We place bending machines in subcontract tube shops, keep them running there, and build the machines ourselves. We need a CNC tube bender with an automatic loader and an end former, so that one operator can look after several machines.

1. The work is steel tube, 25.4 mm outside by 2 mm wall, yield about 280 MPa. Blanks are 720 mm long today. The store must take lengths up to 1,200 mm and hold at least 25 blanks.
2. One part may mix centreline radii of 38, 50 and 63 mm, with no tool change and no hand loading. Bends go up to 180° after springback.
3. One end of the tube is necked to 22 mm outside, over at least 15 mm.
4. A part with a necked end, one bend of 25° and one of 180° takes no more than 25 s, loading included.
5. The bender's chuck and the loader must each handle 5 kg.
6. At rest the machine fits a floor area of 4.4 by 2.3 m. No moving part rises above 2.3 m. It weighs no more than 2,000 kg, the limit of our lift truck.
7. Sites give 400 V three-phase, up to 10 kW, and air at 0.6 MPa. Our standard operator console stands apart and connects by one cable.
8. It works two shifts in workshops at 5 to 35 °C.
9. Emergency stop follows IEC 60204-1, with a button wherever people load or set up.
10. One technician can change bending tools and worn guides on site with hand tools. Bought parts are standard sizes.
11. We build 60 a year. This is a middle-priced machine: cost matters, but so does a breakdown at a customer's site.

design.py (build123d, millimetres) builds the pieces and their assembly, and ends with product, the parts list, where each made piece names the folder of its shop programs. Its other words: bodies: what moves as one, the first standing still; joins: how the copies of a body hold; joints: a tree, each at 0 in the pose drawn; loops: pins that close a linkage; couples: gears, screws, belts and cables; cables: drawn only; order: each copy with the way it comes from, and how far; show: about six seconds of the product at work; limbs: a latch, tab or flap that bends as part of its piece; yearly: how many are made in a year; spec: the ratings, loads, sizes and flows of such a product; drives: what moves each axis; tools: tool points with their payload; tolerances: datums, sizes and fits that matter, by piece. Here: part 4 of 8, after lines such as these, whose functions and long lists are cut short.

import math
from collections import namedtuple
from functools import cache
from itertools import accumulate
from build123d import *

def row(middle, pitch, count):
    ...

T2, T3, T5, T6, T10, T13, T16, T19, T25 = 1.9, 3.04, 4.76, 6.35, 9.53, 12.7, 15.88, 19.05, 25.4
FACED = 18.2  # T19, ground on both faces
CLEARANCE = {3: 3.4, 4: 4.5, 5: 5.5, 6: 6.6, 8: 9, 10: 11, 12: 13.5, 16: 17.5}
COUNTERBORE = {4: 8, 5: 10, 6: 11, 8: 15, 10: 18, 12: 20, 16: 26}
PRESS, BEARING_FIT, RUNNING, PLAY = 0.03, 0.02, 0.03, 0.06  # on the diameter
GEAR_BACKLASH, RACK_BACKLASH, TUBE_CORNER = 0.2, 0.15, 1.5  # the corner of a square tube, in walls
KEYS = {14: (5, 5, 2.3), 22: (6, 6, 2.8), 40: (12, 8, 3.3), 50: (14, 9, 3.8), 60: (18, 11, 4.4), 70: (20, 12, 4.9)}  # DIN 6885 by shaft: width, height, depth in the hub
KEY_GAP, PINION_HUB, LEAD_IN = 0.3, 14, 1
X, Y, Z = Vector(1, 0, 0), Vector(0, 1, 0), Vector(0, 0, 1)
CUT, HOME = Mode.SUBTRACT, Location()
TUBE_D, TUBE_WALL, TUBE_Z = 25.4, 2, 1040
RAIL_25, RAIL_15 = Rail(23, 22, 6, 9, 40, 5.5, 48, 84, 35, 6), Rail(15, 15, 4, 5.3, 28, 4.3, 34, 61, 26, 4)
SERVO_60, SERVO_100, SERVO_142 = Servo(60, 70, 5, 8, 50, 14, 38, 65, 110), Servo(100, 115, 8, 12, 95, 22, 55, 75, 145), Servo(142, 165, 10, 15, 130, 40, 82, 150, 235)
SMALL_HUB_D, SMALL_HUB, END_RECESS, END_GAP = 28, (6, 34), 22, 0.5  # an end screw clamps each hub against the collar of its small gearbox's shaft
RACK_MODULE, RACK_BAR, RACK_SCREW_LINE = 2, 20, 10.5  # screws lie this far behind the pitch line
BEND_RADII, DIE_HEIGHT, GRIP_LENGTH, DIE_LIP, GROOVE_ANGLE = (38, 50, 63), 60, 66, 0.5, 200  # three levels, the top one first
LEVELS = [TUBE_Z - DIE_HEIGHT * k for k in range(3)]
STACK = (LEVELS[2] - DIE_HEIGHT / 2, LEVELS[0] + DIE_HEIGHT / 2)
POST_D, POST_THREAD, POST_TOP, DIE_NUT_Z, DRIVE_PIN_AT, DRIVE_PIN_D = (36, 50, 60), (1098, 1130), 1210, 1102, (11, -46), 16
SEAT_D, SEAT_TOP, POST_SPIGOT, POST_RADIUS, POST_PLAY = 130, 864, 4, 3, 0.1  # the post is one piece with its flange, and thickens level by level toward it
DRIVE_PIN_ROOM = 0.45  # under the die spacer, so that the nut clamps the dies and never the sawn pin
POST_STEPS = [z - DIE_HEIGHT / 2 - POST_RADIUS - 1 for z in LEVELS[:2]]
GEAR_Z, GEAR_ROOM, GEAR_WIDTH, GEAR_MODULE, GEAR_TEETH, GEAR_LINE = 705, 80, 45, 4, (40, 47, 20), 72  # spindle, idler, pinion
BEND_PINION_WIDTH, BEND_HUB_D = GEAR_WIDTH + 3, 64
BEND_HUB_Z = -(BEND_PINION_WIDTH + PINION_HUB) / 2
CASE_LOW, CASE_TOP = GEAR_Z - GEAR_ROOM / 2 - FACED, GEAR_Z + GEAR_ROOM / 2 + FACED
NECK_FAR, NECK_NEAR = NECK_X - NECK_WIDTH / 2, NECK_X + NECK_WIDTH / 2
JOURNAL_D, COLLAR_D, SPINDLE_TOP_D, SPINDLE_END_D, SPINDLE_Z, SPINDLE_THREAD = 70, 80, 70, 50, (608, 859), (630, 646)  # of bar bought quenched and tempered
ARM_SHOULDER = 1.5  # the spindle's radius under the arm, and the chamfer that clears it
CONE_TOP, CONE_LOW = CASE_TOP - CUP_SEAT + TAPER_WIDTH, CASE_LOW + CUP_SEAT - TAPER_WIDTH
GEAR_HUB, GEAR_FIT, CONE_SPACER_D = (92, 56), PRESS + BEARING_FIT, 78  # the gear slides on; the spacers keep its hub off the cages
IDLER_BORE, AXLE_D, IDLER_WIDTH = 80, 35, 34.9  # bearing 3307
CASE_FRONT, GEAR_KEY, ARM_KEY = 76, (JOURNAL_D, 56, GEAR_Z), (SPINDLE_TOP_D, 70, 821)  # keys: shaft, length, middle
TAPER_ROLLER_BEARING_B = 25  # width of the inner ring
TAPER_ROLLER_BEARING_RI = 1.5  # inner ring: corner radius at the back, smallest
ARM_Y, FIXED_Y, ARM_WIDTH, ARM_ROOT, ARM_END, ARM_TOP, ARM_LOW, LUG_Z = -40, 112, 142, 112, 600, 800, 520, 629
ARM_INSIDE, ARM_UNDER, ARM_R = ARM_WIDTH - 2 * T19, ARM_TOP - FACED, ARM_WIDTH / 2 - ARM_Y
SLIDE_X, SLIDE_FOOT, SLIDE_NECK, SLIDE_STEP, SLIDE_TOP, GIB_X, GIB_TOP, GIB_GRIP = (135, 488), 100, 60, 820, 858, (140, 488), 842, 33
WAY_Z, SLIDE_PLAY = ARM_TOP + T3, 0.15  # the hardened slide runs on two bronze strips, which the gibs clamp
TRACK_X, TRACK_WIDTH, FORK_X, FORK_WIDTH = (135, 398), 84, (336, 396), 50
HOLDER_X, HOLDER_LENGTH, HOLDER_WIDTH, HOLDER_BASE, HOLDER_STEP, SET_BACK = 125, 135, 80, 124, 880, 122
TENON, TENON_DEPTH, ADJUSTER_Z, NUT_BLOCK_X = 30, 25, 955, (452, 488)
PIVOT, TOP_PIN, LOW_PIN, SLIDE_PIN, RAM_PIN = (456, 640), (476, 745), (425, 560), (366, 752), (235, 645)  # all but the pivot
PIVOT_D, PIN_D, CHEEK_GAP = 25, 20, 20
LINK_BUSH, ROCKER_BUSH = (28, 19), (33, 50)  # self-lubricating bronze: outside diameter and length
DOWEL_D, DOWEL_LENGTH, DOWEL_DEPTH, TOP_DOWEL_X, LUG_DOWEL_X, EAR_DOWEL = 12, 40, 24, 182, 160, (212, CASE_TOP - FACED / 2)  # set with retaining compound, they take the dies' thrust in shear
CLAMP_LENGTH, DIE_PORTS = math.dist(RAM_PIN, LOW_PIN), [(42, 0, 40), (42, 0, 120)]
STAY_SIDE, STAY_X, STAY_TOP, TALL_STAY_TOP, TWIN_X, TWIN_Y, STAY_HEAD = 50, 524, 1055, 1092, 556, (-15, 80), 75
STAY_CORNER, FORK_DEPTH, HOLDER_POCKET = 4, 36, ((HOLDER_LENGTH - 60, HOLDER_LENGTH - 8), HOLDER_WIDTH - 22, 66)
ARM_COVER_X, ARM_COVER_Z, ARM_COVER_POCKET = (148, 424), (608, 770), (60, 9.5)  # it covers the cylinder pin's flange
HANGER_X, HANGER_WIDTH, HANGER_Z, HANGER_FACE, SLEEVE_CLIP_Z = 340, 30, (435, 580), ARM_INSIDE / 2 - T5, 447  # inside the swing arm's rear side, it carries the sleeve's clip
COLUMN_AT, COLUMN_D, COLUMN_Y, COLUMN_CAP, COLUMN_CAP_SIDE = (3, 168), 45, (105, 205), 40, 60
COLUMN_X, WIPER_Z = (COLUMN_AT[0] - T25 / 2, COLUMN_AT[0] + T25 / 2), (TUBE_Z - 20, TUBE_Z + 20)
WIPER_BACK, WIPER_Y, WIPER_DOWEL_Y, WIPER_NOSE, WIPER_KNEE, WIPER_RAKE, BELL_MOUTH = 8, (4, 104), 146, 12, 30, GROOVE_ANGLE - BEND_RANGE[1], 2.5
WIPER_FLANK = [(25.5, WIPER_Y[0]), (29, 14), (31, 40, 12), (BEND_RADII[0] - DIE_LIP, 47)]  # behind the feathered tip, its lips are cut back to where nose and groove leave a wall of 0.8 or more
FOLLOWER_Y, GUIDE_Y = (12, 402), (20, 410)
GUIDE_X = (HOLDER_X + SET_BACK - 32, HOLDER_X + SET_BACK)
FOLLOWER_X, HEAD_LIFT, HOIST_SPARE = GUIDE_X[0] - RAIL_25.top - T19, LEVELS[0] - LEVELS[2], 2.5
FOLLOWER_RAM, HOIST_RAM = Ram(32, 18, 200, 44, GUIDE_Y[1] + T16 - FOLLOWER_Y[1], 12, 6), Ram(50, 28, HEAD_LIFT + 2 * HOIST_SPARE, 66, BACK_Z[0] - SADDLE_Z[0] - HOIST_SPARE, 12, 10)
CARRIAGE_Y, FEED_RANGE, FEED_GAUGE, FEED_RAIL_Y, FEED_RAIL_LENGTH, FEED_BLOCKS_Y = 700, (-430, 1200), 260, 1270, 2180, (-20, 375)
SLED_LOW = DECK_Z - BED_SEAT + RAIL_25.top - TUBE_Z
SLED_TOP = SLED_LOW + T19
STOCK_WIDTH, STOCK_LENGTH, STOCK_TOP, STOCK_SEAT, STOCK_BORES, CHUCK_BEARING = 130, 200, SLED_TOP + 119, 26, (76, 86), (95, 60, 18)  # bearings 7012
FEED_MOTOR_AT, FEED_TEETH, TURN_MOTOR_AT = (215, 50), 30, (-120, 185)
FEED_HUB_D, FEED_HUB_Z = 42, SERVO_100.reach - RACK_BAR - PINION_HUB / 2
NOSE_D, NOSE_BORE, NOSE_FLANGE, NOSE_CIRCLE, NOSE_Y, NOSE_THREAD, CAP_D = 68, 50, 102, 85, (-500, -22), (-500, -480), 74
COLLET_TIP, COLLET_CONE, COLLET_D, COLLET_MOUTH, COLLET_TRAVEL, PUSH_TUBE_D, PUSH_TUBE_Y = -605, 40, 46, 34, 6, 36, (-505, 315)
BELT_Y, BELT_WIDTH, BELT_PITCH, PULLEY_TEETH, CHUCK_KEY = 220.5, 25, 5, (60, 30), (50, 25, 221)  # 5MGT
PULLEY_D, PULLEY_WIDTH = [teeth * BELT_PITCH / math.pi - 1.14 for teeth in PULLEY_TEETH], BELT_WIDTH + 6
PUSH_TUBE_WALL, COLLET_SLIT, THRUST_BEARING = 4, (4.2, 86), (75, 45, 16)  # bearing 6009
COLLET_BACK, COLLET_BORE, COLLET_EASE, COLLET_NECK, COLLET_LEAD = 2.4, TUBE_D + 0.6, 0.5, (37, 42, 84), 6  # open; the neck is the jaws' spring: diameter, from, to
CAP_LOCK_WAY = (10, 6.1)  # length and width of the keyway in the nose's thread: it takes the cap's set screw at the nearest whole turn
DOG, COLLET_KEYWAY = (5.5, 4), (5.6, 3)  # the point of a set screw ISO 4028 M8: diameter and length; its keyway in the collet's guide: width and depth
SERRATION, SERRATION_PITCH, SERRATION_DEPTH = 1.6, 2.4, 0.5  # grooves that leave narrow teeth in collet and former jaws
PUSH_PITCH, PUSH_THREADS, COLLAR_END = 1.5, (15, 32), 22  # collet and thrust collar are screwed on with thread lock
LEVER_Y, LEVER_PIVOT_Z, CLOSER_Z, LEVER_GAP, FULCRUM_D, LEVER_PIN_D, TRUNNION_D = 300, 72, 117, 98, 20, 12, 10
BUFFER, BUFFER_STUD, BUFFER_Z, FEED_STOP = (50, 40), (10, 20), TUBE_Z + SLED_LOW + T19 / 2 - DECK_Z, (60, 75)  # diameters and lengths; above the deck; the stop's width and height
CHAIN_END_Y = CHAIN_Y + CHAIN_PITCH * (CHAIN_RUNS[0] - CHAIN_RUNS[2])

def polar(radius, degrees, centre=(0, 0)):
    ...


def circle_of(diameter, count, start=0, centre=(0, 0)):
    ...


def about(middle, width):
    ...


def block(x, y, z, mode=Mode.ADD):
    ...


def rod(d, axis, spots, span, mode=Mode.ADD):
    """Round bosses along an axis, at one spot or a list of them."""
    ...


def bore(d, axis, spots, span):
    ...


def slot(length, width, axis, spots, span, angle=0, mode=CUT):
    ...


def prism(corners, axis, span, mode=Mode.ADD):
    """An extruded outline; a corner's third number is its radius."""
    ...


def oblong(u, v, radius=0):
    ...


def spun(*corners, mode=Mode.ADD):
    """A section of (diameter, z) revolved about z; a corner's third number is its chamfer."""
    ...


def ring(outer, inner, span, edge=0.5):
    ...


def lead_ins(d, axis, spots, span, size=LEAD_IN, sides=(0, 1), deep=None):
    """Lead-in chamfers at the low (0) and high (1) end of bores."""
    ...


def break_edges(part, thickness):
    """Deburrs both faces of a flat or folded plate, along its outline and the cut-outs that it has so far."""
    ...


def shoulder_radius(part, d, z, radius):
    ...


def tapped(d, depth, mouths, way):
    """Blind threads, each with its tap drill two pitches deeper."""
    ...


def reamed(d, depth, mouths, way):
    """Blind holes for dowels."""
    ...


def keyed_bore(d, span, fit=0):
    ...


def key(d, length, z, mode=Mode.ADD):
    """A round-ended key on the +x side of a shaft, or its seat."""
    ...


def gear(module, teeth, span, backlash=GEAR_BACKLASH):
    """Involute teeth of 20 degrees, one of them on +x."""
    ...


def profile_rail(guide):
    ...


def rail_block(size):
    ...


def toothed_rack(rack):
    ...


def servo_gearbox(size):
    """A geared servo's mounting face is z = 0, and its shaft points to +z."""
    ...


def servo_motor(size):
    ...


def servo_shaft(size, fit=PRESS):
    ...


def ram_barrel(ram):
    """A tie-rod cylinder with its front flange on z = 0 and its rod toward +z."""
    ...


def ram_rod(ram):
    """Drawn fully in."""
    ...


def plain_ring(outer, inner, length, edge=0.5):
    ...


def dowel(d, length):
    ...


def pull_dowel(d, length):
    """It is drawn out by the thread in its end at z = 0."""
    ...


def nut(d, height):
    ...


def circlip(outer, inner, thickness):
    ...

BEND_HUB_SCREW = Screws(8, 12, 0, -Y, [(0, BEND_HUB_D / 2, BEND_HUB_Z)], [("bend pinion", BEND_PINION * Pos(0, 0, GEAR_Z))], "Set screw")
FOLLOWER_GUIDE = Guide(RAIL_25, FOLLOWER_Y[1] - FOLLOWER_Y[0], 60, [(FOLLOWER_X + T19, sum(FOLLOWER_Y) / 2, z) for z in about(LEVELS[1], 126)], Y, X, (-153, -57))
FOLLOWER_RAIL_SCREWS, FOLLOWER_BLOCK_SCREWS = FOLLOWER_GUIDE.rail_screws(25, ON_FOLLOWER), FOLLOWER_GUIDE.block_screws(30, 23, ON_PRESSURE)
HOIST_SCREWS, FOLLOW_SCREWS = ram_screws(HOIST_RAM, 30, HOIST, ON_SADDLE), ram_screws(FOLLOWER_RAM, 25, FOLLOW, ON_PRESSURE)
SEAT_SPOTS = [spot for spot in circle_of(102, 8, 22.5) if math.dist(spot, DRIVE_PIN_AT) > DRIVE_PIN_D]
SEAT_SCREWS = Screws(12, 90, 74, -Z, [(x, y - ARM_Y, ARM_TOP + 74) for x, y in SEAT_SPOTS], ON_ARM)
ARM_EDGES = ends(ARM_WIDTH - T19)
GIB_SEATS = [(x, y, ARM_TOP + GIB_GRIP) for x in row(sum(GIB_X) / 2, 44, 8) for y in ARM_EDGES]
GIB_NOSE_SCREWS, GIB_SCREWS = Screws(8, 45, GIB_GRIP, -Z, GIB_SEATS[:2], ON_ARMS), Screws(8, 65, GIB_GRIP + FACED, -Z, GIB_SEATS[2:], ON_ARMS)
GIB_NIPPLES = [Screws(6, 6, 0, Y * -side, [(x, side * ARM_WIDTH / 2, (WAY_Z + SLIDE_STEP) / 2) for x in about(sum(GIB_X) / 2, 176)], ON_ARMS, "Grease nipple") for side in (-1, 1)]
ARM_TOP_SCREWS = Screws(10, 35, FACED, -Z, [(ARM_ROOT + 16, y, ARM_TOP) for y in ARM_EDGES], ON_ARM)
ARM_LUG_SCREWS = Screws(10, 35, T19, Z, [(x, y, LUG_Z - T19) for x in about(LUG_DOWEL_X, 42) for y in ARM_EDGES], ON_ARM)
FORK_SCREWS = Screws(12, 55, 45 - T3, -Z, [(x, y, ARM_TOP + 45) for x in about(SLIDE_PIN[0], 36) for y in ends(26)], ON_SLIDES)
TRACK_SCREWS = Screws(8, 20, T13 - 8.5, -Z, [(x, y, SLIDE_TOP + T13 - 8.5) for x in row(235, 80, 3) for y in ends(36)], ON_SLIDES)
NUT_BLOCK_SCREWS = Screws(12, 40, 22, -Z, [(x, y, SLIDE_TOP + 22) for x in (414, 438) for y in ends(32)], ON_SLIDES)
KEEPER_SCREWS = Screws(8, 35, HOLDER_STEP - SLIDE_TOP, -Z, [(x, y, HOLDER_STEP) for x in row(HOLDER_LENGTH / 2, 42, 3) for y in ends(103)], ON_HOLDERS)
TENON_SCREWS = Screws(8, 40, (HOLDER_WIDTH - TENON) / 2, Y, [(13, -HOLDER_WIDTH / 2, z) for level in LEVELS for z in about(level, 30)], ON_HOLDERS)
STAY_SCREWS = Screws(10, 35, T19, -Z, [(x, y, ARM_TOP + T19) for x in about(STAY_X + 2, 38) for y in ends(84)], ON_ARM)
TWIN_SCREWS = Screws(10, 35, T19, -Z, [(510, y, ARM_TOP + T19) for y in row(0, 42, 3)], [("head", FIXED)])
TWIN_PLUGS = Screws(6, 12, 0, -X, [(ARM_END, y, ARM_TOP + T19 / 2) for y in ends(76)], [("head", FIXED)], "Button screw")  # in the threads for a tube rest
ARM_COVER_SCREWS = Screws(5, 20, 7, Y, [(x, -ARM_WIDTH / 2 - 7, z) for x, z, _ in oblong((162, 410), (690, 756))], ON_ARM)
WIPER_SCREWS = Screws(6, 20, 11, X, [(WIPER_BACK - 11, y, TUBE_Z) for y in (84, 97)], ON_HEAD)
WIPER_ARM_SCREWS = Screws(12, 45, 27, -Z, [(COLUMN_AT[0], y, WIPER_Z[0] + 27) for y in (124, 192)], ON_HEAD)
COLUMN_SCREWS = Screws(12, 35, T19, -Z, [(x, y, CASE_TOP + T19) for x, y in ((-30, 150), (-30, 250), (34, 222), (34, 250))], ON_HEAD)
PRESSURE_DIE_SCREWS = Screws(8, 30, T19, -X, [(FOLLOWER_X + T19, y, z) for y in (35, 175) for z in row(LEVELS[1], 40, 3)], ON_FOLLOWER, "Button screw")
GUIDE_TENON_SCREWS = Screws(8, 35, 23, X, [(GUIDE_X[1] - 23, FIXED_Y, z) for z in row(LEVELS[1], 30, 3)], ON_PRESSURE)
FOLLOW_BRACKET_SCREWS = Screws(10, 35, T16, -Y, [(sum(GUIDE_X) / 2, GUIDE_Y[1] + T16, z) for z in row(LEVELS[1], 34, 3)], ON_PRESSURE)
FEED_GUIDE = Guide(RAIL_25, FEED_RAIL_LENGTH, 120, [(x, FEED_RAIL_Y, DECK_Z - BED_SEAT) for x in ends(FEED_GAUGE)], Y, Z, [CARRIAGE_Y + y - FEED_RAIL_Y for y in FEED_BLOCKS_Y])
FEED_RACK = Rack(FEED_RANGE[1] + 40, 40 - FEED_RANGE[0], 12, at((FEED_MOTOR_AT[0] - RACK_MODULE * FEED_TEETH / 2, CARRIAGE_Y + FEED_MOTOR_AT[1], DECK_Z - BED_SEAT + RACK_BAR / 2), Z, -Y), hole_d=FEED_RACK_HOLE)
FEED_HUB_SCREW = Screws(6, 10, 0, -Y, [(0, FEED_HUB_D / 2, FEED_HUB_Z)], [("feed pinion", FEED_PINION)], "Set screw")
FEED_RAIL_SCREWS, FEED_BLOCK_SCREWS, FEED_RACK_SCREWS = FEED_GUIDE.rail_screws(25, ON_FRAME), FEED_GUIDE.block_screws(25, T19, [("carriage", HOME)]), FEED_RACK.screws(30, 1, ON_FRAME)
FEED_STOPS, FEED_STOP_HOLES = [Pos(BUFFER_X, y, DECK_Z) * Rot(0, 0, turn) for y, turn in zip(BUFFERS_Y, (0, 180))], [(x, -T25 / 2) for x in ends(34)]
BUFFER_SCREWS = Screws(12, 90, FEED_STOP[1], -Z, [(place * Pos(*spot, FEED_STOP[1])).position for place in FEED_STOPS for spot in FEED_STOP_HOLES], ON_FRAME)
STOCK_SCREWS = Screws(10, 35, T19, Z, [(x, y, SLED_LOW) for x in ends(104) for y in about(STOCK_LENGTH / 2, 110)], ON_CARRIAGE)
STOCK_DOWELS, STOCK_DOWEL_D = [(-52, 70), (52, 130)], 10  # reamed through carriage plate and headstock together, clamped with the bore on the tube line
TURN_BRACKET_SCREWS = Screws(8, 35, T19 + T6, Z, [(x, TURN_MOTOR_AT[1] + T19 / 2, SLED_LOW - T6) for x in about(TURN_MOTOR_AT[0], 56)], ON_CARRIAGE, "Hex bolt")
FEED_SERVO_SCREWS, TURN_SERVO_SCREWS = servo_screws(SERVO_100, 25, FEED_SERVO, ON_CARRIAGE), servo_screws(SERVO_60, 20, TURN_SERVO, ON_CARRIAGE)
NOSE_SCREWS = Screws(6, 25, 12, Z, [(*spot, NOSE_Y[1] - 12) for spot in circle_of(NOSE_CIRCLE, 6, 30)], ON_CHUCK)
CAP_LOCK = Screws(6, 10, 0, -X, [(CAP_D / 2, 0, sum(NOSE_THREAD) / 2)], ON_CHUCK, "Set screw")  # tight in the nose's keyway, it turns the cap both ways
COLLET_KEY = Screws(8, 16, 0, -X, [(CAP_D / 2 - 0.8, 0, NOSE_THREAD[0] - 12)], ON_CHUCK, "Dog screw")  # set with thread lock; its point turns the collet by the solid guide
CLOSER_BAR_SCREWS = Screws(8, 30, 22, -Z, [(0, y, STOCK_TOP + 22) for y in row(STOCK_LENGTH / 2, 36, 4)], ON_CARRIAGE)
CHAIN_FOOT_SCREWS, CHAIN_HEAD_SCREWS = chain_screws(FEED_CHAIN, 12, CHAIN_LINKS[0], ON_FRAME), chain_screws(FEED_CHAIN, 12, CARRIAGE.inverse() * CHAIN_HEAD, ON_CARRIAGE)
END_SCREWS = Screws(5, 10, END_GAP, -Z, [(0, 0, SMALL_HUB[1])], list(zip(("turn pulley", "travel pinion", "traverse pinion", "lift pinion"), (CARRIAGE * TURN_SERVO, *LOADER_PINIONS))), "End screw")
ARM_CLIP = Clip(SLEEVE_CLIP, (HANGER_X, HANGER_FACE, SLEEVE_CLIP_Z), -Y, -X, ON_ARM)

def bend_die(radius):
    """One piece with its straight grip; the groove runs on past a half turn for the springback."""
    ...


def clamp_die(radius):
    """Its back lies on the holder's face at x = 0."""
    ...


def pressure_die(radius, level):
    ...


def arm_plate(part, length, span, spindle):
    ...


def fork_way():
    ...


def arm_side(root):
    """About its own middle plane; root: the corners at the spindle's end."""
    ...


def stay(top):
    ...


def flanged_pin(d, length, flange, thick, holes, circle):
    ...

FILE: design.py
def make_bend_spindle():
    with BuildPart() as part:
        end, top, seat, relief = SPINDLE_END_D - PLAY, SPINDLE_TOP_D - PLAY, JOURNAL_D + PRESS, SPINDLE_THREAD[1] + 5
        spun((0, SPINDLE_Z[0]), (end, SPINDLE_Z[0], 1), (end, SPINDLE_THREAD[0]), (56, SPINDLE_THREAD[0], 1.3), (56, SPINDLE_THREAD[1]), (53, SPINDLE_THREAD[1]), (53, relief),
             (seat, relief, 1), (seat, CONE_TOP), (COLLAR_D, CONE_TOP, 0.5), (COLLAR_D, ARM_UNDER, 1.5), (top, ARM_UNDER), (top, SPINDLE_Z[1], 1), (0, SPINDLE_Z[1]))
        shoulder_radius(part, seat, CONE_TOP, TAPER_ROLLER_BEARING_RI - 0.1)
        shoulder_radius(part, top, ARM_UNDER, ARM_SHOULDER)
        key(*GEAR_KEY, CUT)
        key(*ARM_KEY, CUT)
    return part.part


def make_gear_key():
    with BuildPart() as part:
        key(*GEAR_KEY)
    return part.part


def make_arm_key():
    with BuildPart() as part:
        key(*ARM_KEY)
    return part.part


def make_bearing_nut():
    """It is drawn up solid against the lower cone, and locked with low-strength thread lock, which lets a pin spanner undo it."""
    with BuildPart() as part:
        spun((56, 0), (COLLAR_D, 0, 1.5), (COLLAR_D, 17, 0.5), (56, 17))
        bore(5.2, Z, circle_of(68, 4, 45), (0, 17))  # for a pin spanner
    return part.part


def make_spindle_gear():
    with BuildPart() as part:
        gear(GEAR_MODULE, GEAR_TEETH[0], GEAR_WIDTH)
        rod(GEAR_HUB[0], Z, (0, 0), GEAR_HUB[1])
        keyed_bore(JOURNAL_D, GEAR_HUB[1], GEAR_FIT)
        lead_ins(JOURNAL_D + GEAR_FIT, Z, (0, 0), GEAR_HUB[1])
    return part.part


def make_cone_spacer():
    """The lower one is ground to the measured stack of its own head, for 0.03 of preload with the nut tight."""
    return plain_ring(CONE_SPACER_D, JOURNAL_D + 0.2, CONE_TOP - TAPER_ROLLER_BEARING_B - GEAR_Z - GEAR_HUB[1] / 2, 0)


def make_idler_gear():
    with BuildPart() as part:
        gear(GEAR_MODULE, GEAR_TEETH[1], GEAR_WIDTH)
        bore(IDLER_BORE - BEARING_FIT, Z, (0, 0), (-GEAR_WIDTH / 2, IDLER_WIDTH / 2))
        bore(71, Z, (0, 0), GEAR_WIDTH)
        lead_ins(IDLER_BORE - BEARING_FIT, Z, (0, 0), GEAR_WIDTH, sides=[0])
    return part.part


def make_idler_outer_ring():
    return plain_ring(IDLER_BORE, 58.05, IDLER_WIDTH, 1)


def make_idler_inner_ring():
    return plain_ring(58, AXLE_D, IDLER_WIDTH, 1)


def make_idler_spacer():
    return plain_ring(46, AXLE_D + 0.2, (GEAR_ROOM - IDLER_WIDTH) / 2)


def make_idler_axle():
    return flanged_pin(AXLE_D - RUNNING, 116, 68, 6, 6, 52)


def make_bend_pinion():
    with BuildPart() as part:
        gear(GEAR_MODULE, GEAR_TEETH[2], BEND_PINION_WIDTH)
        rod(BEND_HUB_D, Z, (0, 0), about(BEND_HUB_Z, PINION_HUB))
        keyed_bore(SERVO_142.shaft, BEND_PINION_WIDTH + 2 * PINION_HUB)
        BEND_HUB_SCREW.tap(BEND_HUB_D / 2)
    return part.part


def make_bend_gearbox():
    return servo_gearbox(SERVO_142)


def make_bend_motor():
    return servo_motor(SERVO_142)


def make_bend_shaft():
    return servo_shaft(SERVO_142, -RUNNING)


def make_arm_top():
    with BuildPart() as part:
        arm_plate(part, ARM_END, (ARM_UNDER, ARM_TOP), SPINDLE_TOP_D)
        lead_ins(SPINDLE_TOP_D, Z, (0, -ARM_Y), (ARM_UNDER, ARM_TOP), ARM_SHOULDER, [0])
        block((0, SPINDLE_TOP_D / 2 + KEYS[SPINDLE_TOP_D][2]), about(-ARM_Y, KEYS[SPINDLE_TOP_D][0]), (ARM_UNDER, ARM_TOP), CUT)
        bore(DOWEL_D - PRESS, Z, [(TOP_DOWEL_X, y) for y in ARM_EDGES], (ARM_UNDER, ARM_TOP))
        fork_way()
        GIB_SCREWS.clear()
        GIB_NOSE_SCREWS.tap(FACED)
        ARM_TOP_SCREWS.clear()
        STAY_SCREWS.tap(FACED)
        SEAT_SCREWS.tap(FACED)
    return part.part


def make_arm_lug():
    with BuildPart() as part:
        arm_plate(part, ARM_ROOT + 83, (LUG_Z - T19, LUG_Z), SPINDLE_END_D)
        bore(DOWEL_D - PRESS, Z, [(LUG_DOWEL_X, y) for y in ARM_EDGES], (LUG_Z - T19, LUG_Z))
        ARM_LUG_SCREWS.clear()
    return part.part


def make_arm_side():
    with BuildPart() as part:
        arm_side([(ARM_ROOT, ARM_UNDER), (ARM_ROOT, LUG_Z), (ARM_ROOT + 84, LUG_Z), (ARM_ROOT + 84, 604), (280, 596)])
        bore(ARM_COVER_SCREWS.d, Y, [(s.X, s.Z) for s in ARM_COVER_SCREWS.seats], T19)
        tapped(10, 20, [(ARM_TOP_SCREWS.seats[0].X, 0, ARM_UNDER)], -Z)
        tapped(10, 19, [(s.X, 0, LUG_Z) for s in ARM_LUG_SCREWS.seats[::2]], Z)
        for mouth, way in (((TOP_DOWEL_X, 0, ARM_UNDER), -Z), ((LUG_DOWEL_X, 0, LUG_Z), Z)):
            reamed(DOWEL_D - PRESS, DOWEL_DEPTH, [mouth], way)
    return part.part


def make_sleeve_hanger():
    with BuildPart() as part:
        prism(oblong(about(HANGER_X, HANGER_WIDTH), HANGER_Z, 5), Y, (HANGER_FACE, HANGER_FACE + T5))
        ARM_CLIP.screw.tap(T5)
    return part.part


def make_arm_cover():
    with BuildPart() as part:
        back, (pocket, depth) = -ARM_WIDTH / 2, ARM_COVER_POCKET
        prism(oblong(ARM_COVER_X, ARM_COVER_Z, 3), Y, (back - T13, back))
        break_edges(part, T13)
        bore(pocket, Y, RAM_PIN, (back - depth, back))
        ARM_COVER_SCREWS.clear(T13 - ARM_COVER_SCREWS.grip)
    return part.part


def make_arm_dowel():
    return pull_dowel(DOWEL_D, DOWEL_LENGTH)


def make_arm_end():
    with BuildPart() as part:
        block((-T13, 0), ARM_WIDTH, (0, ARM_UNDER - ARM_LOW))
    return part.part


def make_arm_web():
    with BuildPart() as part:
        block((0, T13), ARM_INSIDE, 96)
    return part.part


def make_fixed_arm_side():
    with BuildPart() as part:
        arm_side([(NECK_NEAR, ARM_UNDER), (NECK_NEAR, 604), (280, 596)])
        bore(DOWEL_D - PRESS, Y, EAR_DOWEL, T19)
    return part.part


def make_fixed_arm_top():
    with BuildPart() as part:
        block((ARM_ROOT + 4, ARM_END), ARM_WIDTH, (ARM_UNDER, ARM_TOP))
        break_edges(part, FACED)
        fork_way()
        GIB_SCREWS.clear()
        GIB_NOSE_SCREWS.tap(FACED)
        TWIN_SCREWS.tap(FACED)
    return part.part


def make_gib():
    with BuildPart() as part:
        foot, neck, edge = SLIDE_FOOT / 2 + 0.05, SLIDE_NECK / 2 + 1, ARM_WIDTH / 2
        prism([(foot, WAY_Z), (edge, WAY_Z), (edge, GIB_TOP), (neck, GIB_TOP), (neck, SLIDE_STEP + SLIDE_PLAY), (foot, SLIDE_STEP + SLIDE_PLAY)], X, GIB_X[1] - GIB_X[0])
        with Locations(*[(x - sum(GIB_X) / 2, y, GIB_TOP) for x, y, _ in GIB_SEATS[1::2]]):
            CounterBoreHole(CLEARANCE[8] / 2, COUNTERBORE[8] / 2, GIB_TOP - ARM_TOP - GIB_GRIP)
        bore(GIB_NIPPLES[0].d, Y, [(s.X - sum(GIB_X) / 2, s.Z) for s in GIB_NIPPLES[0].seats], (foot, edge))
    return part.part


def make_wear_strip():
    with BuildPart() as part:
        block(GIB_X[1] - GIB_X[0], (SLIDE_NECK / 2, ARM_WIDTH / 2), (ARM_TOP, WAY_Z))
        bore(CLEARANCE[8], Z, [(x - sum(GIB_X) / 2, y) for x, y, _ in GIB_SEATS[1::2]], (ARM_TOP, WAY_Z))
    return part.part


def make_die_slide():
    with BuildPart() as part:
        block(SLIDE_X, SLIDE_FOOT, (WAY_Z, SLIDE_STEP))
        block(SLIDE_X, SLIDE_NECK, (WAY_Z, SLIDE_TOP))
        FORK_SCREWS.clear(13)
        TRACK_SCREWS.tap()
        NUT_BLOCK_SCREWS.tap()
    return part.part


def make_slide_track():
    with BuildPart() as part:
        block(TRACK_X, TRACK_WIDTH, (SLIDE_TOP, SLIDE_TOP + T13))
        TRACK_SCREWS.clear(8.5)
    return part.part


def make_slide_fork():
    with BuildPart() as part:
        block(FORK_X, FORK_WIDTH, (SLIDE_PIN[1] - 22, WAY_Z))
        block(FORK_X, CHEEK_GAP, about(SLIDE_PIN[1], 48), CUT)
        bore(PIN_D - PRESS, Y, SLIDE_PIN, FORK_WIDTH)
        FORK_SCREWS.tap()
    return part.part


def make_link():
    with BuildPart() as part:
        length = math.dist(SLIDE_PIN, TOP_PIN)
        slot(length + 42, 42, Z, (length / 2, 0), T19, mode=Mode.ADD)
        bore(LINK_BUSH[0] - PRESS, Z, [(0, 0), (length, 0)], T19)
        lead_ins(LINK_BUSH[0] - PRESS, Z, [(0, 0), (length, 0)], T19, sides=[1])
    return part.part


def make_rocker_cheek():
    with BuildPart() as part:
        prism([(394, 545, 18), (440, 528, 18), (494, 634, 40), (501, 765, 18), (457, 772, 18), (420, 650, 40)], Y, T16)
        for d, spots in ((PIN_D - PRESS, [TOP_PIN, LOW_PIN]), (ROCKER_BUSH[0] - PRESS, PIVOT)):
            bore(d, Y, spots, T16)
            lead_ins(d, Y, spots, T16, LEAD_IN / 2)
    return part.part


def make_link_pin():
    return dowel(PIN_D, 50)


def make_link_bush():
    return plain_ring(LINK_BUSH[0], PIN_D + PLAY, LINK_BUSH[1])


def make_rocker_bush():
    return plain_ring(ROCKER_BUSH[0], PIVOT_D, ROCKER_BUSH[1])


def make_rocker_spacer():
    return plain_ring(44, ROCKER_BUSH[0] + 0.2, CHEEK_GAP)  # the cheeks are pressed home against it


def make_pivot_pin():
    return flanged_pin(PIVOT_D - PLAY, ARM_WIDTH - 1, 56, 5, 5, 42)


def make_pivot_spacer():
    return plain_ring(38, PIVOT_D, (ARM_INSIDE - CHEEK_GAP) / 2 - T16 - 0.2)

def make_die_cylinder():
    with BuildPart() as part:
        rod(46, Y, (0, 0), CHEEK_GAP + 2 * T16)
        block(30, 40, (0, 28))
        spun((0, 26), (62, 26, 3), (62, 148, 3), (28.1, 148), (28.1, 110), (50, 110), (50, 40), (0, 40))
        rod(16, X, [p[1:] for p in DIE_PORTS], (28, DIE_PORTS[0][0]))
        bore(PIVOT_D, Y, (0, 0), 60)
    return part.part


def make_die_cylinder_rod():
    with BuildPart() as part:
        spun((0, 43), (49.9, 43), (49.9, 63), (28, 63), (28, CLAMP_LENGTH - 42), (0, CLAMP_LENGTH - 42))
        block(26, T19, (CLAMP_LENGTH - 44, CLAMP_LENGTH))
        rod(42, Y, (0, CLAMP_LENGTH), T19)
        bore(PIN_D + 0.05, Y, (0, CLAMP_LENGTH), T19)
    return part.part


def make_die_holder():
    with BuildPart() as part:
        block((0, HOLDER_LENGTH), HOLDER_BASE, (SLIDE_TOP + 0.5, HOLDER_STEP))
        prism([(0, HOLDER_STEP), (HOLDER_LENGTH, HOLDER_STEP), (HOLDER_LENGTH, STACK[1] - 65), (HOLDER_LENGTH - 65, STACK[1]), (0, STACK[1])], Y, HOLDER_WIDTH)
        block((0, HOLDER_LENGTH), TRACK_WIDTH + 0.4, (SLIDE_TOP, SLIDE_TOP + T13), CUT)
        block((0, TENON_DEPTH), TENON, (SLIDE_TOP, STACK[1]), CUT)
        prism(oblong(*HOLDER_POCKET[:2], 12), Z, (STACK[1] - HOLDER_POCKET[2], STACK[1]), CUT)
        KEEPER_SCREWS.clear()
        TENON_SCREWS.clear()
    return part.part


def make_keeper():
    with BuildPart() as part:
        block(HOLDER_LENGTH - 10, (SLIDE_NECK / 2 + 1, HOLDER_BASE / 2), (-T13, 0))
        bore(8, Z, [(s.X - HOLDER_LENGTH / 2, s.Y) for s in KEEPER_SCREWS.seats[1::2]], (-T13, 0))
    return part.part


def make_nut_block():
    with BuildPart() as part:
        block((TRACK_X[1] + 2, NUT_BLOCK_X[1]), SLIDE_NECK - 2, (SLIDE_TOP, SLIDE_TOP + NUT_BLOCK_SCREWS.grip))
        block(NUT_BLOCK_X, SLIDE_NECK - 2, (SLIDE_TOP, ADJUSTER_Z + 22))
        bore(20, X, (0, ADJUSTER_Z), NUT_BLOCK_X)
        NUT_BLOCK_SCREWS.clear()
    return part.part


def make_adjuster_nut():
    return nut(20, 10)


def make_die_seat():
    with BuildPart() as part:
        ring(SEAT_D, SPINDLE_TOP_D, (ARM_TOP, SEAT_TOP))
        keyed_bore(SPINDLE_TOP_D, (ARM_TOP, SEAT_TOP))
        bore(DRIVE_PIN_D, Z, DRIVE_PIN_AT, (ARM_TOP, SEAT_TOP))
        bore(CLEARANCE[12], Z, SEAT_SPOTS, (ARM_TOP, SEAT_TOP))
    return part.part


def make_die_post():
    """Of bar bought quenched and tempered. Its spigot centres it in the die seat, and each step lies inside the die below."""
    with BuildPart() as part:
        (top, middle, low), spigot, relief = (d - POST_PLAY for d in POST_D), SPINDLE_TOP_D - PLAY, POST_THREAD[0] - 5
        upper, lower = POST_STEPS
        spun((0, SEAT_TOP - POST_SPIGOT), (spigot, SEAT_TOP - POST_SPIGOT, 0.5), (spigot, SEAT_TOP), (SEAT_D, SEAT_TOP, 0.5), (SEAT_D, STACK[0], 2), (low, STACK[0]), (low, lower, 1), (middle, lower),
             (middle, upper, 1), (top, upper), (top, relief, 1), (30, relief), (30, POST_THREAD[0]), (33, POST_THREAD[0]), (33, POST_THREAD[1], 1.3), (30, POST_THREAD[1]), (30, POST_TOP, 1.5), (0, POST_TOP))
        for d, z in ((low, STACK[0]), (middle, lower), (top, upper)):
            shoulder_radius(part, d, z, POST_RADIUS)
        bore(DRIVE_PIN_D, Z, DRIVE_PIN_AT, (SEAT_TOP, STACK[0]))
        with Locations(*[(*spot, STACK[0]) for spot in SEAT_SPOTS]):
            CounterBoreHole(CLEARANCE[12] / 2, COUNTERBORE[12] / 2, STACK[0] - ARM_TOP - SEAT_SCREWS.grip)
    return part.part


def make_drive_pin():
    with BuildPart() as part:
        rod(15.875, Z, (0, 0), (0, STACK[1] - ARM_TOP - DRIVE_PIN_ROOM))  # bright 5/8 inch bar
    return part.part


def make_top_bend_die():
    return bend_die(BEND_RADII[0])


def make_middle_bend_die():
    return bend_die(BEND_RADII[1])


def make_bottom_bend_die():
    return bend_die(BEND_RADII[2])


def make_die_spacer():
    return plain_ring(86, POST_D[0] + 0.5, DIE_NUT_Z - STACK[1], 1)  # it also keeps the drive pin in


def make_die_nut():
    with BuildPart() as part:
        spun((33, 0), (92, 0, 1.5), (92, 20, 1.5), (33, 20))
        bore(8.2, Z, circle_of(70, 4, 45), (0, 20))  # for a pin spanner
    return part.part


def make_top_clamp_die():
    return clamp_die(BEND_RADII[0])


def make_middle_clamp_die():
    return clamp_die(BEND_RADII[1])


def make_bottom_clamp_die():
    return clamp_die(BEND_RADII[2])


def make_follower_guide():
    with BuildPart() as part:
        block(GUIDE_X, GUIDE_Y, STACK)
        for pattern in (FOLLOWER_BLOCK_SCREWS, GUIDE_TENON_SCREWS):
            pattern.clear(GUIDE_X[1] - GUIDE_X[0] - pattern.grip)
        FOLLOW_BRACKET_SCREWS.tap()
    return part.part


def make_guide_tenon():
    with BuildPart() as part:
        block((GUIDE_X[1], GUIDE_X[1] + TENON_DEPTH - 1), (FIXED_Y - TENON / 2, FIXED_Y + TENON / 2 - 0.2), STACK)
        tapped(8, 17, [(GUIDE_X[1] + s.X, FIXED_Y - TENON / 2, s.Z) for s in TENON_SCREWS.seats], Y)
        GUIDE_TENON_SCREWS.tap()
    return part.part


def make_follower_rail():
    return profile_rail(FOLLOWER_GUIDE)


def make_follower_block():
    return rail_block(RAIL_25)


def make_follower_plate():
    with BuildPart() as part:
        block((FOLLOWER_X, FOLLOWER_X + T19), FOLLOWER_Y, STACK)
        break_edges(part, T19)
        FOLLOWER_RAIL_SCREWS.tap(T19)
        PRESSURE_DIE_SCREWS.clear()
        tapped(FOLLOWER_RAM.thread, 18, [(FOLLOWER_X + T19 / 2, FOLLOWER_Y[1], LEVELS[1])], -Y)
    return part.part


def make_top_pressure_die():
    return pressure_die(BEND_RADII[0], LEVELS[0])


def make_middle_pressure_die():
    return pressure_die(BEND_RADII[1], LEVELS[1])


def make_bottom_pressure_die():
    return pressure_die(BEND_RADII[2], LEVELS[2])


def make_follower_bracket():
    with BuildPart() as part:
        prism(oblong((FOLLOWER_X - 14, GUIDE_X[1]), about(LEVELS[1], 100), 5), Y, (GUIDE_Y[1], GUIDE_Y[1] + T16))
        bore(FOLLOWER_RAM.rod + 4, Y, (FOLLOWER_X + T19 / 2, LEVELS[1]), (GUIDE_Y[1], GUIDE_Y[1] + T16))
        FOLLOW_BRACKET_SCREWS.clear()
        FOLLOW_SCREWS.tap(T16)
    return part.part


def make_follower_cylinder():
    return ram_barrel(FOLLOWER_RAM)


def make_follower_rod():
    return ram_rod(FOLLOWER_RAM)


def make_stay_foot():
    with BuildPart() as part:
        prism(oblong(about(STAY_X + 2, 70), 116, 4), Z, (ARM_TOP, ARM_TOP + T19))
        STAY_SCREWS.clear()
    return part.part


def make_twin_stay_foot():
    with BuildPart() as part:
        prism(oblong((492, ARM_END), (-ARM_WIDTH / 2, TWIN_Y[1] + 35), 3), Z, (ARM_TOP, ARM_TOP + T19))
        TWIN_SCREWS.clear()
        TWIN_PLUGS.tap()
    return part.part


def make_stay_post():
    return stay(STAY_TOP)


def make_tall_stay_post():
    return stay(TALL_STAY_TOP)


def make_stay_frame():
    with BuildPart() as part:
        half = ARM_WIDTH / 2
        prism([(-half, 0), (half, 0), (half, 208, 8), (-half + 22, 208), (-half, 186)], X, (0, T19))
        prism(oblong(72, (42, 186), 8), X, (0, T19), CUT)
    return part.part


def make_stay_head():
    with BuildPart() as part:
        spun((0, -20), (16, -20, 1.3), (16, -4), (13, -4), (13, 0), (COLUMN_D + 3, 0, 0.5), (COLUMN_D + 3, STAY_HEAD, 1.5), (0, STAY_HEAD))
        block(60, 18, (STAY_HEAD - FORK_DEPTH, STAY_HEAD), CUT)  # takes the eye of a tie rod for heavy bends
        bore(12.2, Y, (0, STAY_HEAD - 17), 60)
    return part.part


def make_column_foot():
    with BuildPart() as part:
        prism([(-49, 128, 4), (18, 128, 4), (18, 203, 8), (54, 203, 4), (54, 270, 4), (-49, 270, 4)], Z, (CASE_TOP, CASE_TOP + T19))
        COLUMN_SCREWS.clear()
    return part.part


def make_wiper_column():
    with BuildPart() as part:
        (front, back), foot, top = COLUMN_Y, CASE_TOP + T19, WIPER_Z[0]
        prism([(front + 30, foot), (back, foot), (back, top), (front, top), (front, top - 50)], X, COLUMN_X)
        reamed(DOWEL_D - PRESS, DOWEL_DEPTH, [(COLUMN_AT[0], WIPER_DOWEL_Y, top)], -Z)
        WIPER_ARM_SCREWS.tap()
    return part.part


def make_column_cap():
    with BuildPart() as part:
        block(COLUMN_CAP_SIDE, COLUMN_CAP_SIDE, (0, COLUMN_CAP))
        bore(16, Z, (0, 0), (0, COLUMN_CAP))
    return part.part


def make_column_stud():
    with BuildPart() as part:
        rod(16, Z, (0, 0), (-40, 0))
    return part.part


def make_wiper_arm():
    with BuildPart() as part:
        far, near, (step, back) = COLUMN_X[0], BEND_RADII[0] - TUBE_D / 2 - 3, COLUMN_Y
        prism([(far, back, 4), (far, 76, 2), (WIPER_BACK, 76), (WIPER_BACK, step + 3, 10), (near, step + 22, 4), (near, back - 12), (near - 5, back)], Z, WIPER_Z)
        bore(DOWEL_D - PRESS, Z, (COLUMN_AT[0], WIPER_DOWEL_Y), WIPER_Z)
        tapped(16, 24, [(*COLUMN_AT, WIPER_Z[1])], -Z)
        WIPER_SCREWS.clear(8)
        WIPER_ARM_SCREWS.clear(13)
    return part.part


def wiper_crest():
    """The crest of the wiper's nose. It leaves the root of the bend die's groove as the groove's run-out does at the end of a bend, and turns away behind the die's grip."""
    root = polar(BEND_RADII[0] - TUBE_D / 2 + 0.1, WIPER_RAKE)
    knee = polar(42, 90 + WIPER_RAKE, root)
    return [polar(-15, 90 + WIPER_RAKE, root), knee, polar(40, 125, knee)]


def make_wiper_die():
    """Its half-round nose lies in the bend die's groove, and thins to a feather edge just behind the tangent."""
    face, crest = BEND_RADII[0] - DIE_LIP, wiper_crest()
    with BuildPart() as part:
        prism([*WIPER_FLANK, (face, WIPER_Y[1]), (WIPER_BACK, WIPER_Y[1]), (WIPER_BACK, WIPER_Y[0])], Z, WIPER_Z)
        with BuildLine(Plane.XY.offset(TUBE_Z)) as path:
            FilletPolyline(*crest, radius=WIPER_KNEE)
        with BuildSketch(Plane((*crest[0], TUBE_Z), (*polar(1, WIPER_RAKE), 0), (*polar(1, WIPER_RAKE - 90), 0))):
            with Locations((WIPER_NOSE, 0)):
                Rectangle(WIPER_NOSE + 25, DIE_HEIGHT, align=(Align.MAX, Align.CENTER))
                Circle(WIPER_NOSE, mode=CUT)
        sweep(path=path.line, mode=CUT)
        bore(TUBE_D, Y, (BEND_RADII[0], TUBE_Z), WIPER_Y)
        lead_ins(TUBE_D, Y, (BEND_RADII[0], TUBE_Z), WIPER_Y, BELL_MOUTH, [1], BELL_MOUTH * math.sqrt(3))
        WIPER_SCREWS.tap()
    return part.part


def pinion(teeth, size):
    """On its servo's shaft, measured from the mounting face."""
    with BuildPart() as part:
        gear(RACK_MODULE, teeth, (size.reach - RACK_BAR, size.reach), RACK_BACKLASH)
        keyed_bore(size.shaft, (size.reach - RACK_BAR, size.reach))
    return part.part


def pulley(k, shaft, span):
    with BuildPart() as part:
        rod(PULLEY_D[k], Z, (0, 0), span)
        bore(3.2, Z, circle_of(PULLEY_D[k] - 1, PULLEY_TEETH[k]), span)
        for z in (span[0], span[1] - 1.5):
            rod(PULLEY_D[k] + 6, Z, (0, 0), (z, z + 1.5))
        keyed_bore(shaft, span)
    return part.part


def on_small_shaft(wheel):
    """A pinion or pulley with its hub, and the recess for the end screw."""
    with BuildPart() as part:
        add(wheel)
        rod(SMALL_HUB_D, Z, (0, 0), SMALL_HUB)
        keyed_bore(SERVO_60.shaft, SMALL_HUB)
        lead_ins(SERVO_60.shaft, Z, (0, 0), SMALL_HUB, LEAD_IN / 2, [0])
        bore(END_RECESS, Z, (0, 0), (SMALL_HUB[1], 2 * SMALL_HUB[1]))
    return part.part


def make_feed_rail():
    return profile_rail(FEED_GUIDE)


def make_feed_block():
    return rail_block(RAIL_25)


def make_feed_rack():
    return toothed_rack(FEED_RACK)


def make_feed_buffer():
    with BuildPart() as part:
        spun((0, -BUFFER_STUD[1]), (BUFFER_STUD[0], -BUFFER_STUD[1], 0.6), (BUFFER_STUD[0], 0), (BUFFER[0], 0), (*BUFFER, 2), (0, BUFFER[1]))
    return part.part


def make_feed_stop():
    """It holds a buffer end on to the carriage plate's edge."""
    with BuildPart() as part:
        block(FEED_STOP[0], (-T25, 0), (0, FEED_STOP[1]))
        bore(CLEARANCE[BUFFER_SCREWS.d], Z, FEED_STOP_HOLES, (0, FEED_STOP[1]))
        bore(BUFFER_STUD[0], Y, (0, BUFFER_Z), (-T25, 0))
    return part.part


def make_carriage_plate():
    with BuildPart() as part:
        chain = CHAIN_END_Y - CARRIAGE_Y
        prism([(-165, -55, 6), (300, -55, 6), (300, chain - 100, 10), (370, chain - 100, 6), (370, chain - 24, 6), (200, chain - 24, 10), (200, 420, 6), (-165, 420, 6)], Z, (SLED_LOW, SLED_TOP))
        break_edges(part, T19)
        bore(SERVO_100.pilot + 0.4, Z, FEED_MOTOR_AT, (SLED_LOW, SLED_TOP))
        bore(CLEARANCE[6], Z, [(s.X, s.Y - CARRIAGE_Y) for s in FEED_BLOCK_SCREWS.seats], (SLED_LOW, SLED_TOP))
        STOCK_SCREWS.clear()
        bore(STOCK_DOWEL_D - PRESS, Z, STOCK_DOWELS, (SLED_LOW, SLED_TOP))
        TURN_BRACKET_SCREWS.drill(13.5, T6, T6 + T19)  # the bracket slides in them to tension the belt
        FEED_SERVO_SCREWS.tap(T19)
        CHAIN_HEAD_SCREWS.tap(T19)
    return part.part


def make_headstock():
    with BuildPart() as part:
        block(STOCK_WIDTH, (0, STOCK_LENGTH), (SLED_TOP, STOCK_TOP))
        bore(STOCK_BORES[0], Y, (0, 0), (0, STOCK_LENGTH))
        for span in ((0, STOCK_SEAT), (STOCK_LENGTH - STOCK_SEAT, STOCK_LENGTH)):
            bore(CHUCK_BEARING[0] - BEARING_FIT, Y, (0, 0), span)
            bore(STOCK_BORES[1], Y, (0, 0), (span[0] - 3, span[1] + 3))
        lead_ins(CHUCK_BEARING[0] - BEARING_FIT, Y, (0, 0), (0, STOCK_LENGTH))
        reamed(STOCK_DOWEL_D - PRESS, 16, [(*spot, SLED_TOP) for spot in STOCK_DOWELS], Z)
        STOCK_SCREWS.tap()
        CLOSER_BAR_SCREWS.tap()
    return part.part


def make_headstock_dowel():
    return pull_dowel(STOCK_DOWEL_D, 32)


def make_chuck_outer_ring():
    return plain_ring(CHUCK_BEARING[0], 78.05, CHUCK_BEARING[2], 1)


def make_chuck_inner_ring():
    return plain_ring(78, CHUCK_BEARING[1], CHUCK_BEARING[2], 1)


def make_chuck_spindle():
    with BuildPart() as part:
        seat, shoulder, face = CHUCK_BEARING[1] + BEARING_FIT, STOCK_SEAT - CHUCK_BEARING[2], NOSE_Y[1]
        end, clip = CHUCK_KEY[0] + PRESS, BELT_Y + PULLEY_WIDTH / 2
        groove = [(end, clip), (47, clip), (47, clip + 2.15), (end, clip + 2.15)]  # DIN 471
        spun((PUSH_TUBE_D + 0.5, face - 6), (52 - PLAY, face - 6, 1), (52 - PLAY, face), (NOSE_FLANGE, face, 1), (NOSE_FLANGE, -4, 1), (70, -4), (70, shoulder), (seat, shoulder), (seat, 189, 1),
             (52, 189), (52, 194), (55, 194), (55, 205, 1.3), (end, 205), *groove, (end, 243, 1), (PUSH_TUBE_D + 0.5, 243))
        key(*CHUCK_KEY, CUT)
        NOSE_SCREWS.tap(18)
    return part.part


def make_chuck_nut():
    with BuildPart() as part:
        spun((55, 0), (75, 0, 2), (75, 11), (55, 11))
        bore(7, Z, circle_of(75, 4, 45), (0, 11))
    return part.part


def make_chuck_key():
    with BuildPart() as part:
        key(*CHUCK_KEY)
    return part.part


def make_chuck_pulley():
    return pulley(0, 50, about(BELT_Y, PULLEY_WIDTH))


def make_pulley_circlip():
    return circlip(56, 47, 2)


def make_motor_pulley():
    return on_small_shaft(pulley(1, SERVO_60.shaft, about(BELT_Y - TURN_MOTOR_AT[1], PULLEY_WIDTH)))


def make_timing_belt():
    with BuildPart() as part:
        with BuildSketch(Plane.XY.offset(BELT_Y)):
            for grow, mode in ((2.2, Mode.ADD), (0, CUT)):  # its teeth are left off
                large, small = (d / 2 + grow for d in PULLEY_D)
                lean, motor = 90 + math.degrees(math.asin((small - large) / TURN_MOTOR_AT[0])), (TURN_MOTOR_AT[0], 0)
                with BuildLine():
                    ThreePointArc(polar(large, lean), (large, 0), polar(large, -lean))
                    ThreePointArc(polar(small, lean, motor), polar(small, 180, motor), polar(small, -lean, motor))
                    for side in (lean, -lean):
                        Line(polar(large, side), polar(small, side, motor))
                make_face(mode=mode)
        extrude(amount=BELT_WIDTH / 2, both=True)
    return part.part


def make_turn_bracket():
    with BuildPart() as part:
        span = (TURN_MOTOR_AT[1], TURN_MOTOR_AT[1] + T19)
        block(about(TURN_MOTOR_AT[0], 76), span, (SLED_TOP, 38))
        bore(SERVO_60.pilot + 0.4, Y, (TURN_MOTOR_AT[0], 0), span)
        TURN_SERVO_SCREWS.tap(T19)
        TURN_BRACKET_SCREWS.tap()
    return part.part


def make_washer_strip():
    with BuildPart() as part:
        prism(oblong(about(TURN_MOTOR_AT[0], 84), about(TURN_MOTOR_AT[1] + T19 / 2, 28), 4), Z, (SLED_LOW - T6, SLED_LOW))
        TURN_BRACKET_SCREWS.clear()
    return part.part


def make_small_gearbox():
    return servo_gearbox(SERVO_60)


def make_small_motor():
    return servo_motor(SERVO_60)


def make_small_shaft():
    with BuildPart() as part:
        d, collar, end = SERVO_60.shaft - RUNNING, SMALL_HUB[0], SMALL_HUB[1] - END_GAP
        spun((0, -39.9), (d, -39.9), (d, collar - 1.9), (d + 4, collar - 1.9), (d + 4, collar), (d, collar), (d, end, 0.8), (0, end))
        key(SERVO_60.shaft, 22, sum(SMALL_HUB) / 2)
        END_SCREWS.tap()
    return part.part


def make_feed_gearbox():
    return servo_gearbox(SERVO_100)


def make_feed_motor():
    return servo_motor(SERVO_100)


def make_feed_shaft():
    return servo_shaft(SERVO_100, -RUNNING)


def make_feed_pinion():
    with BuildPart() as part:
        add(pinion(FEED_TEETH, SERVO_100))
        rod(FEED_HUB_D, Z, (0, 0), about(FEED_HUB_Z, PINION_HUB))
        keyed_bore(SERVO_100.shaft, about(FEED_HUB_Z, PINION_HUB))
        FEED_HUB_SCREW.tap(FEED_HUB_D / 2)
    return part.part


def make_nose_tube():
    with BuildPart() as part:
        front, back = NOSE_Y
        spun((NOSE_BORE, front), (64, front, 1.3), (64, NOSE_THREAD[1]), (61, NOSE_THREAD[1]), (61, NOSE_THREAD[1] + 5), (NOSE_D, NOSE_THREAD[1] + 5), (NOSE_D, back - 12),
             (NOSE_FLANGE, back - 12, 1), (NOSE_FLANGE, back, 1), (52, back, 0.5), (52, back - 8), (NOSE_BORE, back - 8))
        NOSE_SCREWS.clear()
        slot(*CAP_LOCK_WAY, X, (0, CAP_LOCK.seats[0].Z), (CAP_D / 2 - CAP_LOCK.length, CAP_D / 2), 90)
    return part.part


def make_collet_cap():
    with BuildPart() as part:
        back, floor = NOSE_THREAD[1], NOSE_THREAD[0] - 5
        spun((COLLET_MOUTH, COLLET_TIP), (CAP_D, COLLET_TIP, 4), (CAP_D, back, 1), (64, back), (64, NOSE_THREAD[0]), (65, NOSE_THREAD[0]), (65, floor), (COLLET_D, floor, 1), (COLLET_D, COLLET_TIP + COLLET_CONE))
        for pattern in (CAP_LOCK, COLLET_KEY):
            bore(pattern.d, X, (0, pattern.seats[0].Z), (0, CAP_D))
    return part.part


def make_collet():
    """Spring-tempered. Its cone is eased toward the large end, so that the cap bears near the jaws' tips."""
    with BuildPart() as part:
        tip, back, floor = COLLET_TIP + COLLET_BACK, PUSH_TUBE_Y[0] + PUSH_THREADS[0], PUSH_TUBE_Y[0] - 5
        guide, (neck, start, end) = COLLET_D - PLAY, COLLET_NECK
        spun((COLLET_BORE, tip + COLLET_LEAD), (COLLET_BORE + 2 * COLLET_LEAD * math.tan(math.radians(15)), tip), (COLLET_MOUTH - PLAY, tip), (guide - COLLET_EASE, tip + COLLET_CONE),
             (guide - COLLET_EASE, tip + start), (neck, tip + start), (neck, tip + end), (guide, tip + end), (guide, back, 1), (PUSH_TUBE_D, back),
             (PUSH_TUBE_D, PUSH_TUBE_Y[0]), (PUSH_TUBE_D + 1, PUSH_TUBE_Y[0]), (PUSH_TUBE_D + 1, floor), (32, floor), (32, tip + COLLET_CONE), (COLLET_BORE, tip + COLLET_CONE - 4))
        for z in row(tip + (COLLET_LEAD + COLLET_CONE - 4) / 2, SERRATION_PITCH, 12):
            bore(COLLET_BORE + 2 * SERRATION_DEPTH, Z, (0, 0), about(z, SERRATION))
        for axis in (X, Y):  # four jaws, slit by end mill and not by wire
            slot(2 * COLLET_SLIT[1], COLLET_SLIT[0], axis, (0, tip), 2 * COLLET_D, 90)
        block((COLLET_D / 2 - COLLET_KEYWAY[1], COLLET_D), COLLET_KEYWAY[0], (tip + end, back), CUT)
    return part.part


def make_push_tube():
    with BuildPart() as part:
        rod(PUSH_TUBE_D, Z, (0, 0), PUSH_TUBE_Y)
        bore(PUSH_TUBE_D - 2 * PUSH_TUBE_WALL, Z, (0, 0), PUSH_TUBE_Y)
    return part.part


def make_thrust_collar():
    with BuildPart() as part:
        seat, half, relief, floor = THRUST_BEARING[1] + BEARING_FIT, THRUST_BEARING[2] / 2, PUSH_THREADS[1] - COLLAR_END, PUSH_TUBE_Y[1] - LEVER_Y
        groove = [(seat, half), (42.5, half), (42.5, half + 1.85), (seat, half + 1.85)]  # DIN 471
        spun((PUSH_TUBE_D, -COLLAR_END), (54, -COLLAR_END, 1), (54, -half), (seat, -half), *groove, (seat, COLLAR_END, 1), (28, COLLAR_END), (28, floor),
             (PUSH_TUBE_D + 1, floor), (PUSH_TUBE_D + 1, relief), (PUSH_TUBE_D, relief))
    return part.part


def make_shaft_circlip():
    return circlip(51, 42.5, 1.75)


def make_bore_circlip():
    return circlip(78, 68, 2.5)


def make_thrust_inner_ring():
    return plain_ring(60, *THRUST_BEARING[1:], 1)


def make_thrust_outer_ring():
    return plain_ring(THRUST_BEARING[0], 60.05, THRUST_BEARING[2], 1)

def make_thrust_ring():
    with BuildPart() as part:
        seat, floor = THRUST_BEARING[0] - BEARING_FIT, THRUST_BEARING[2] / 2
        groove = [(seat, -floor), (78, -floor), (78, -floor - 2.65), (seat, -floor - 2.65)]  # DIN 472
        spun((seat, -16, 1), (LEVER_GAP - 1, -16, 1), (LEVER_GAP - 1, 13, 1), (67, 13, 0.5), (67, floor), (seat, floor), *groove)
        bore(TRUNNION_D - PRESS, X, (0, 0), LEVER_GAP)
    return part.part


def make_trunnion():
    return pull_dowel(TRUNNION_D, 24)  # drawn to change the belt
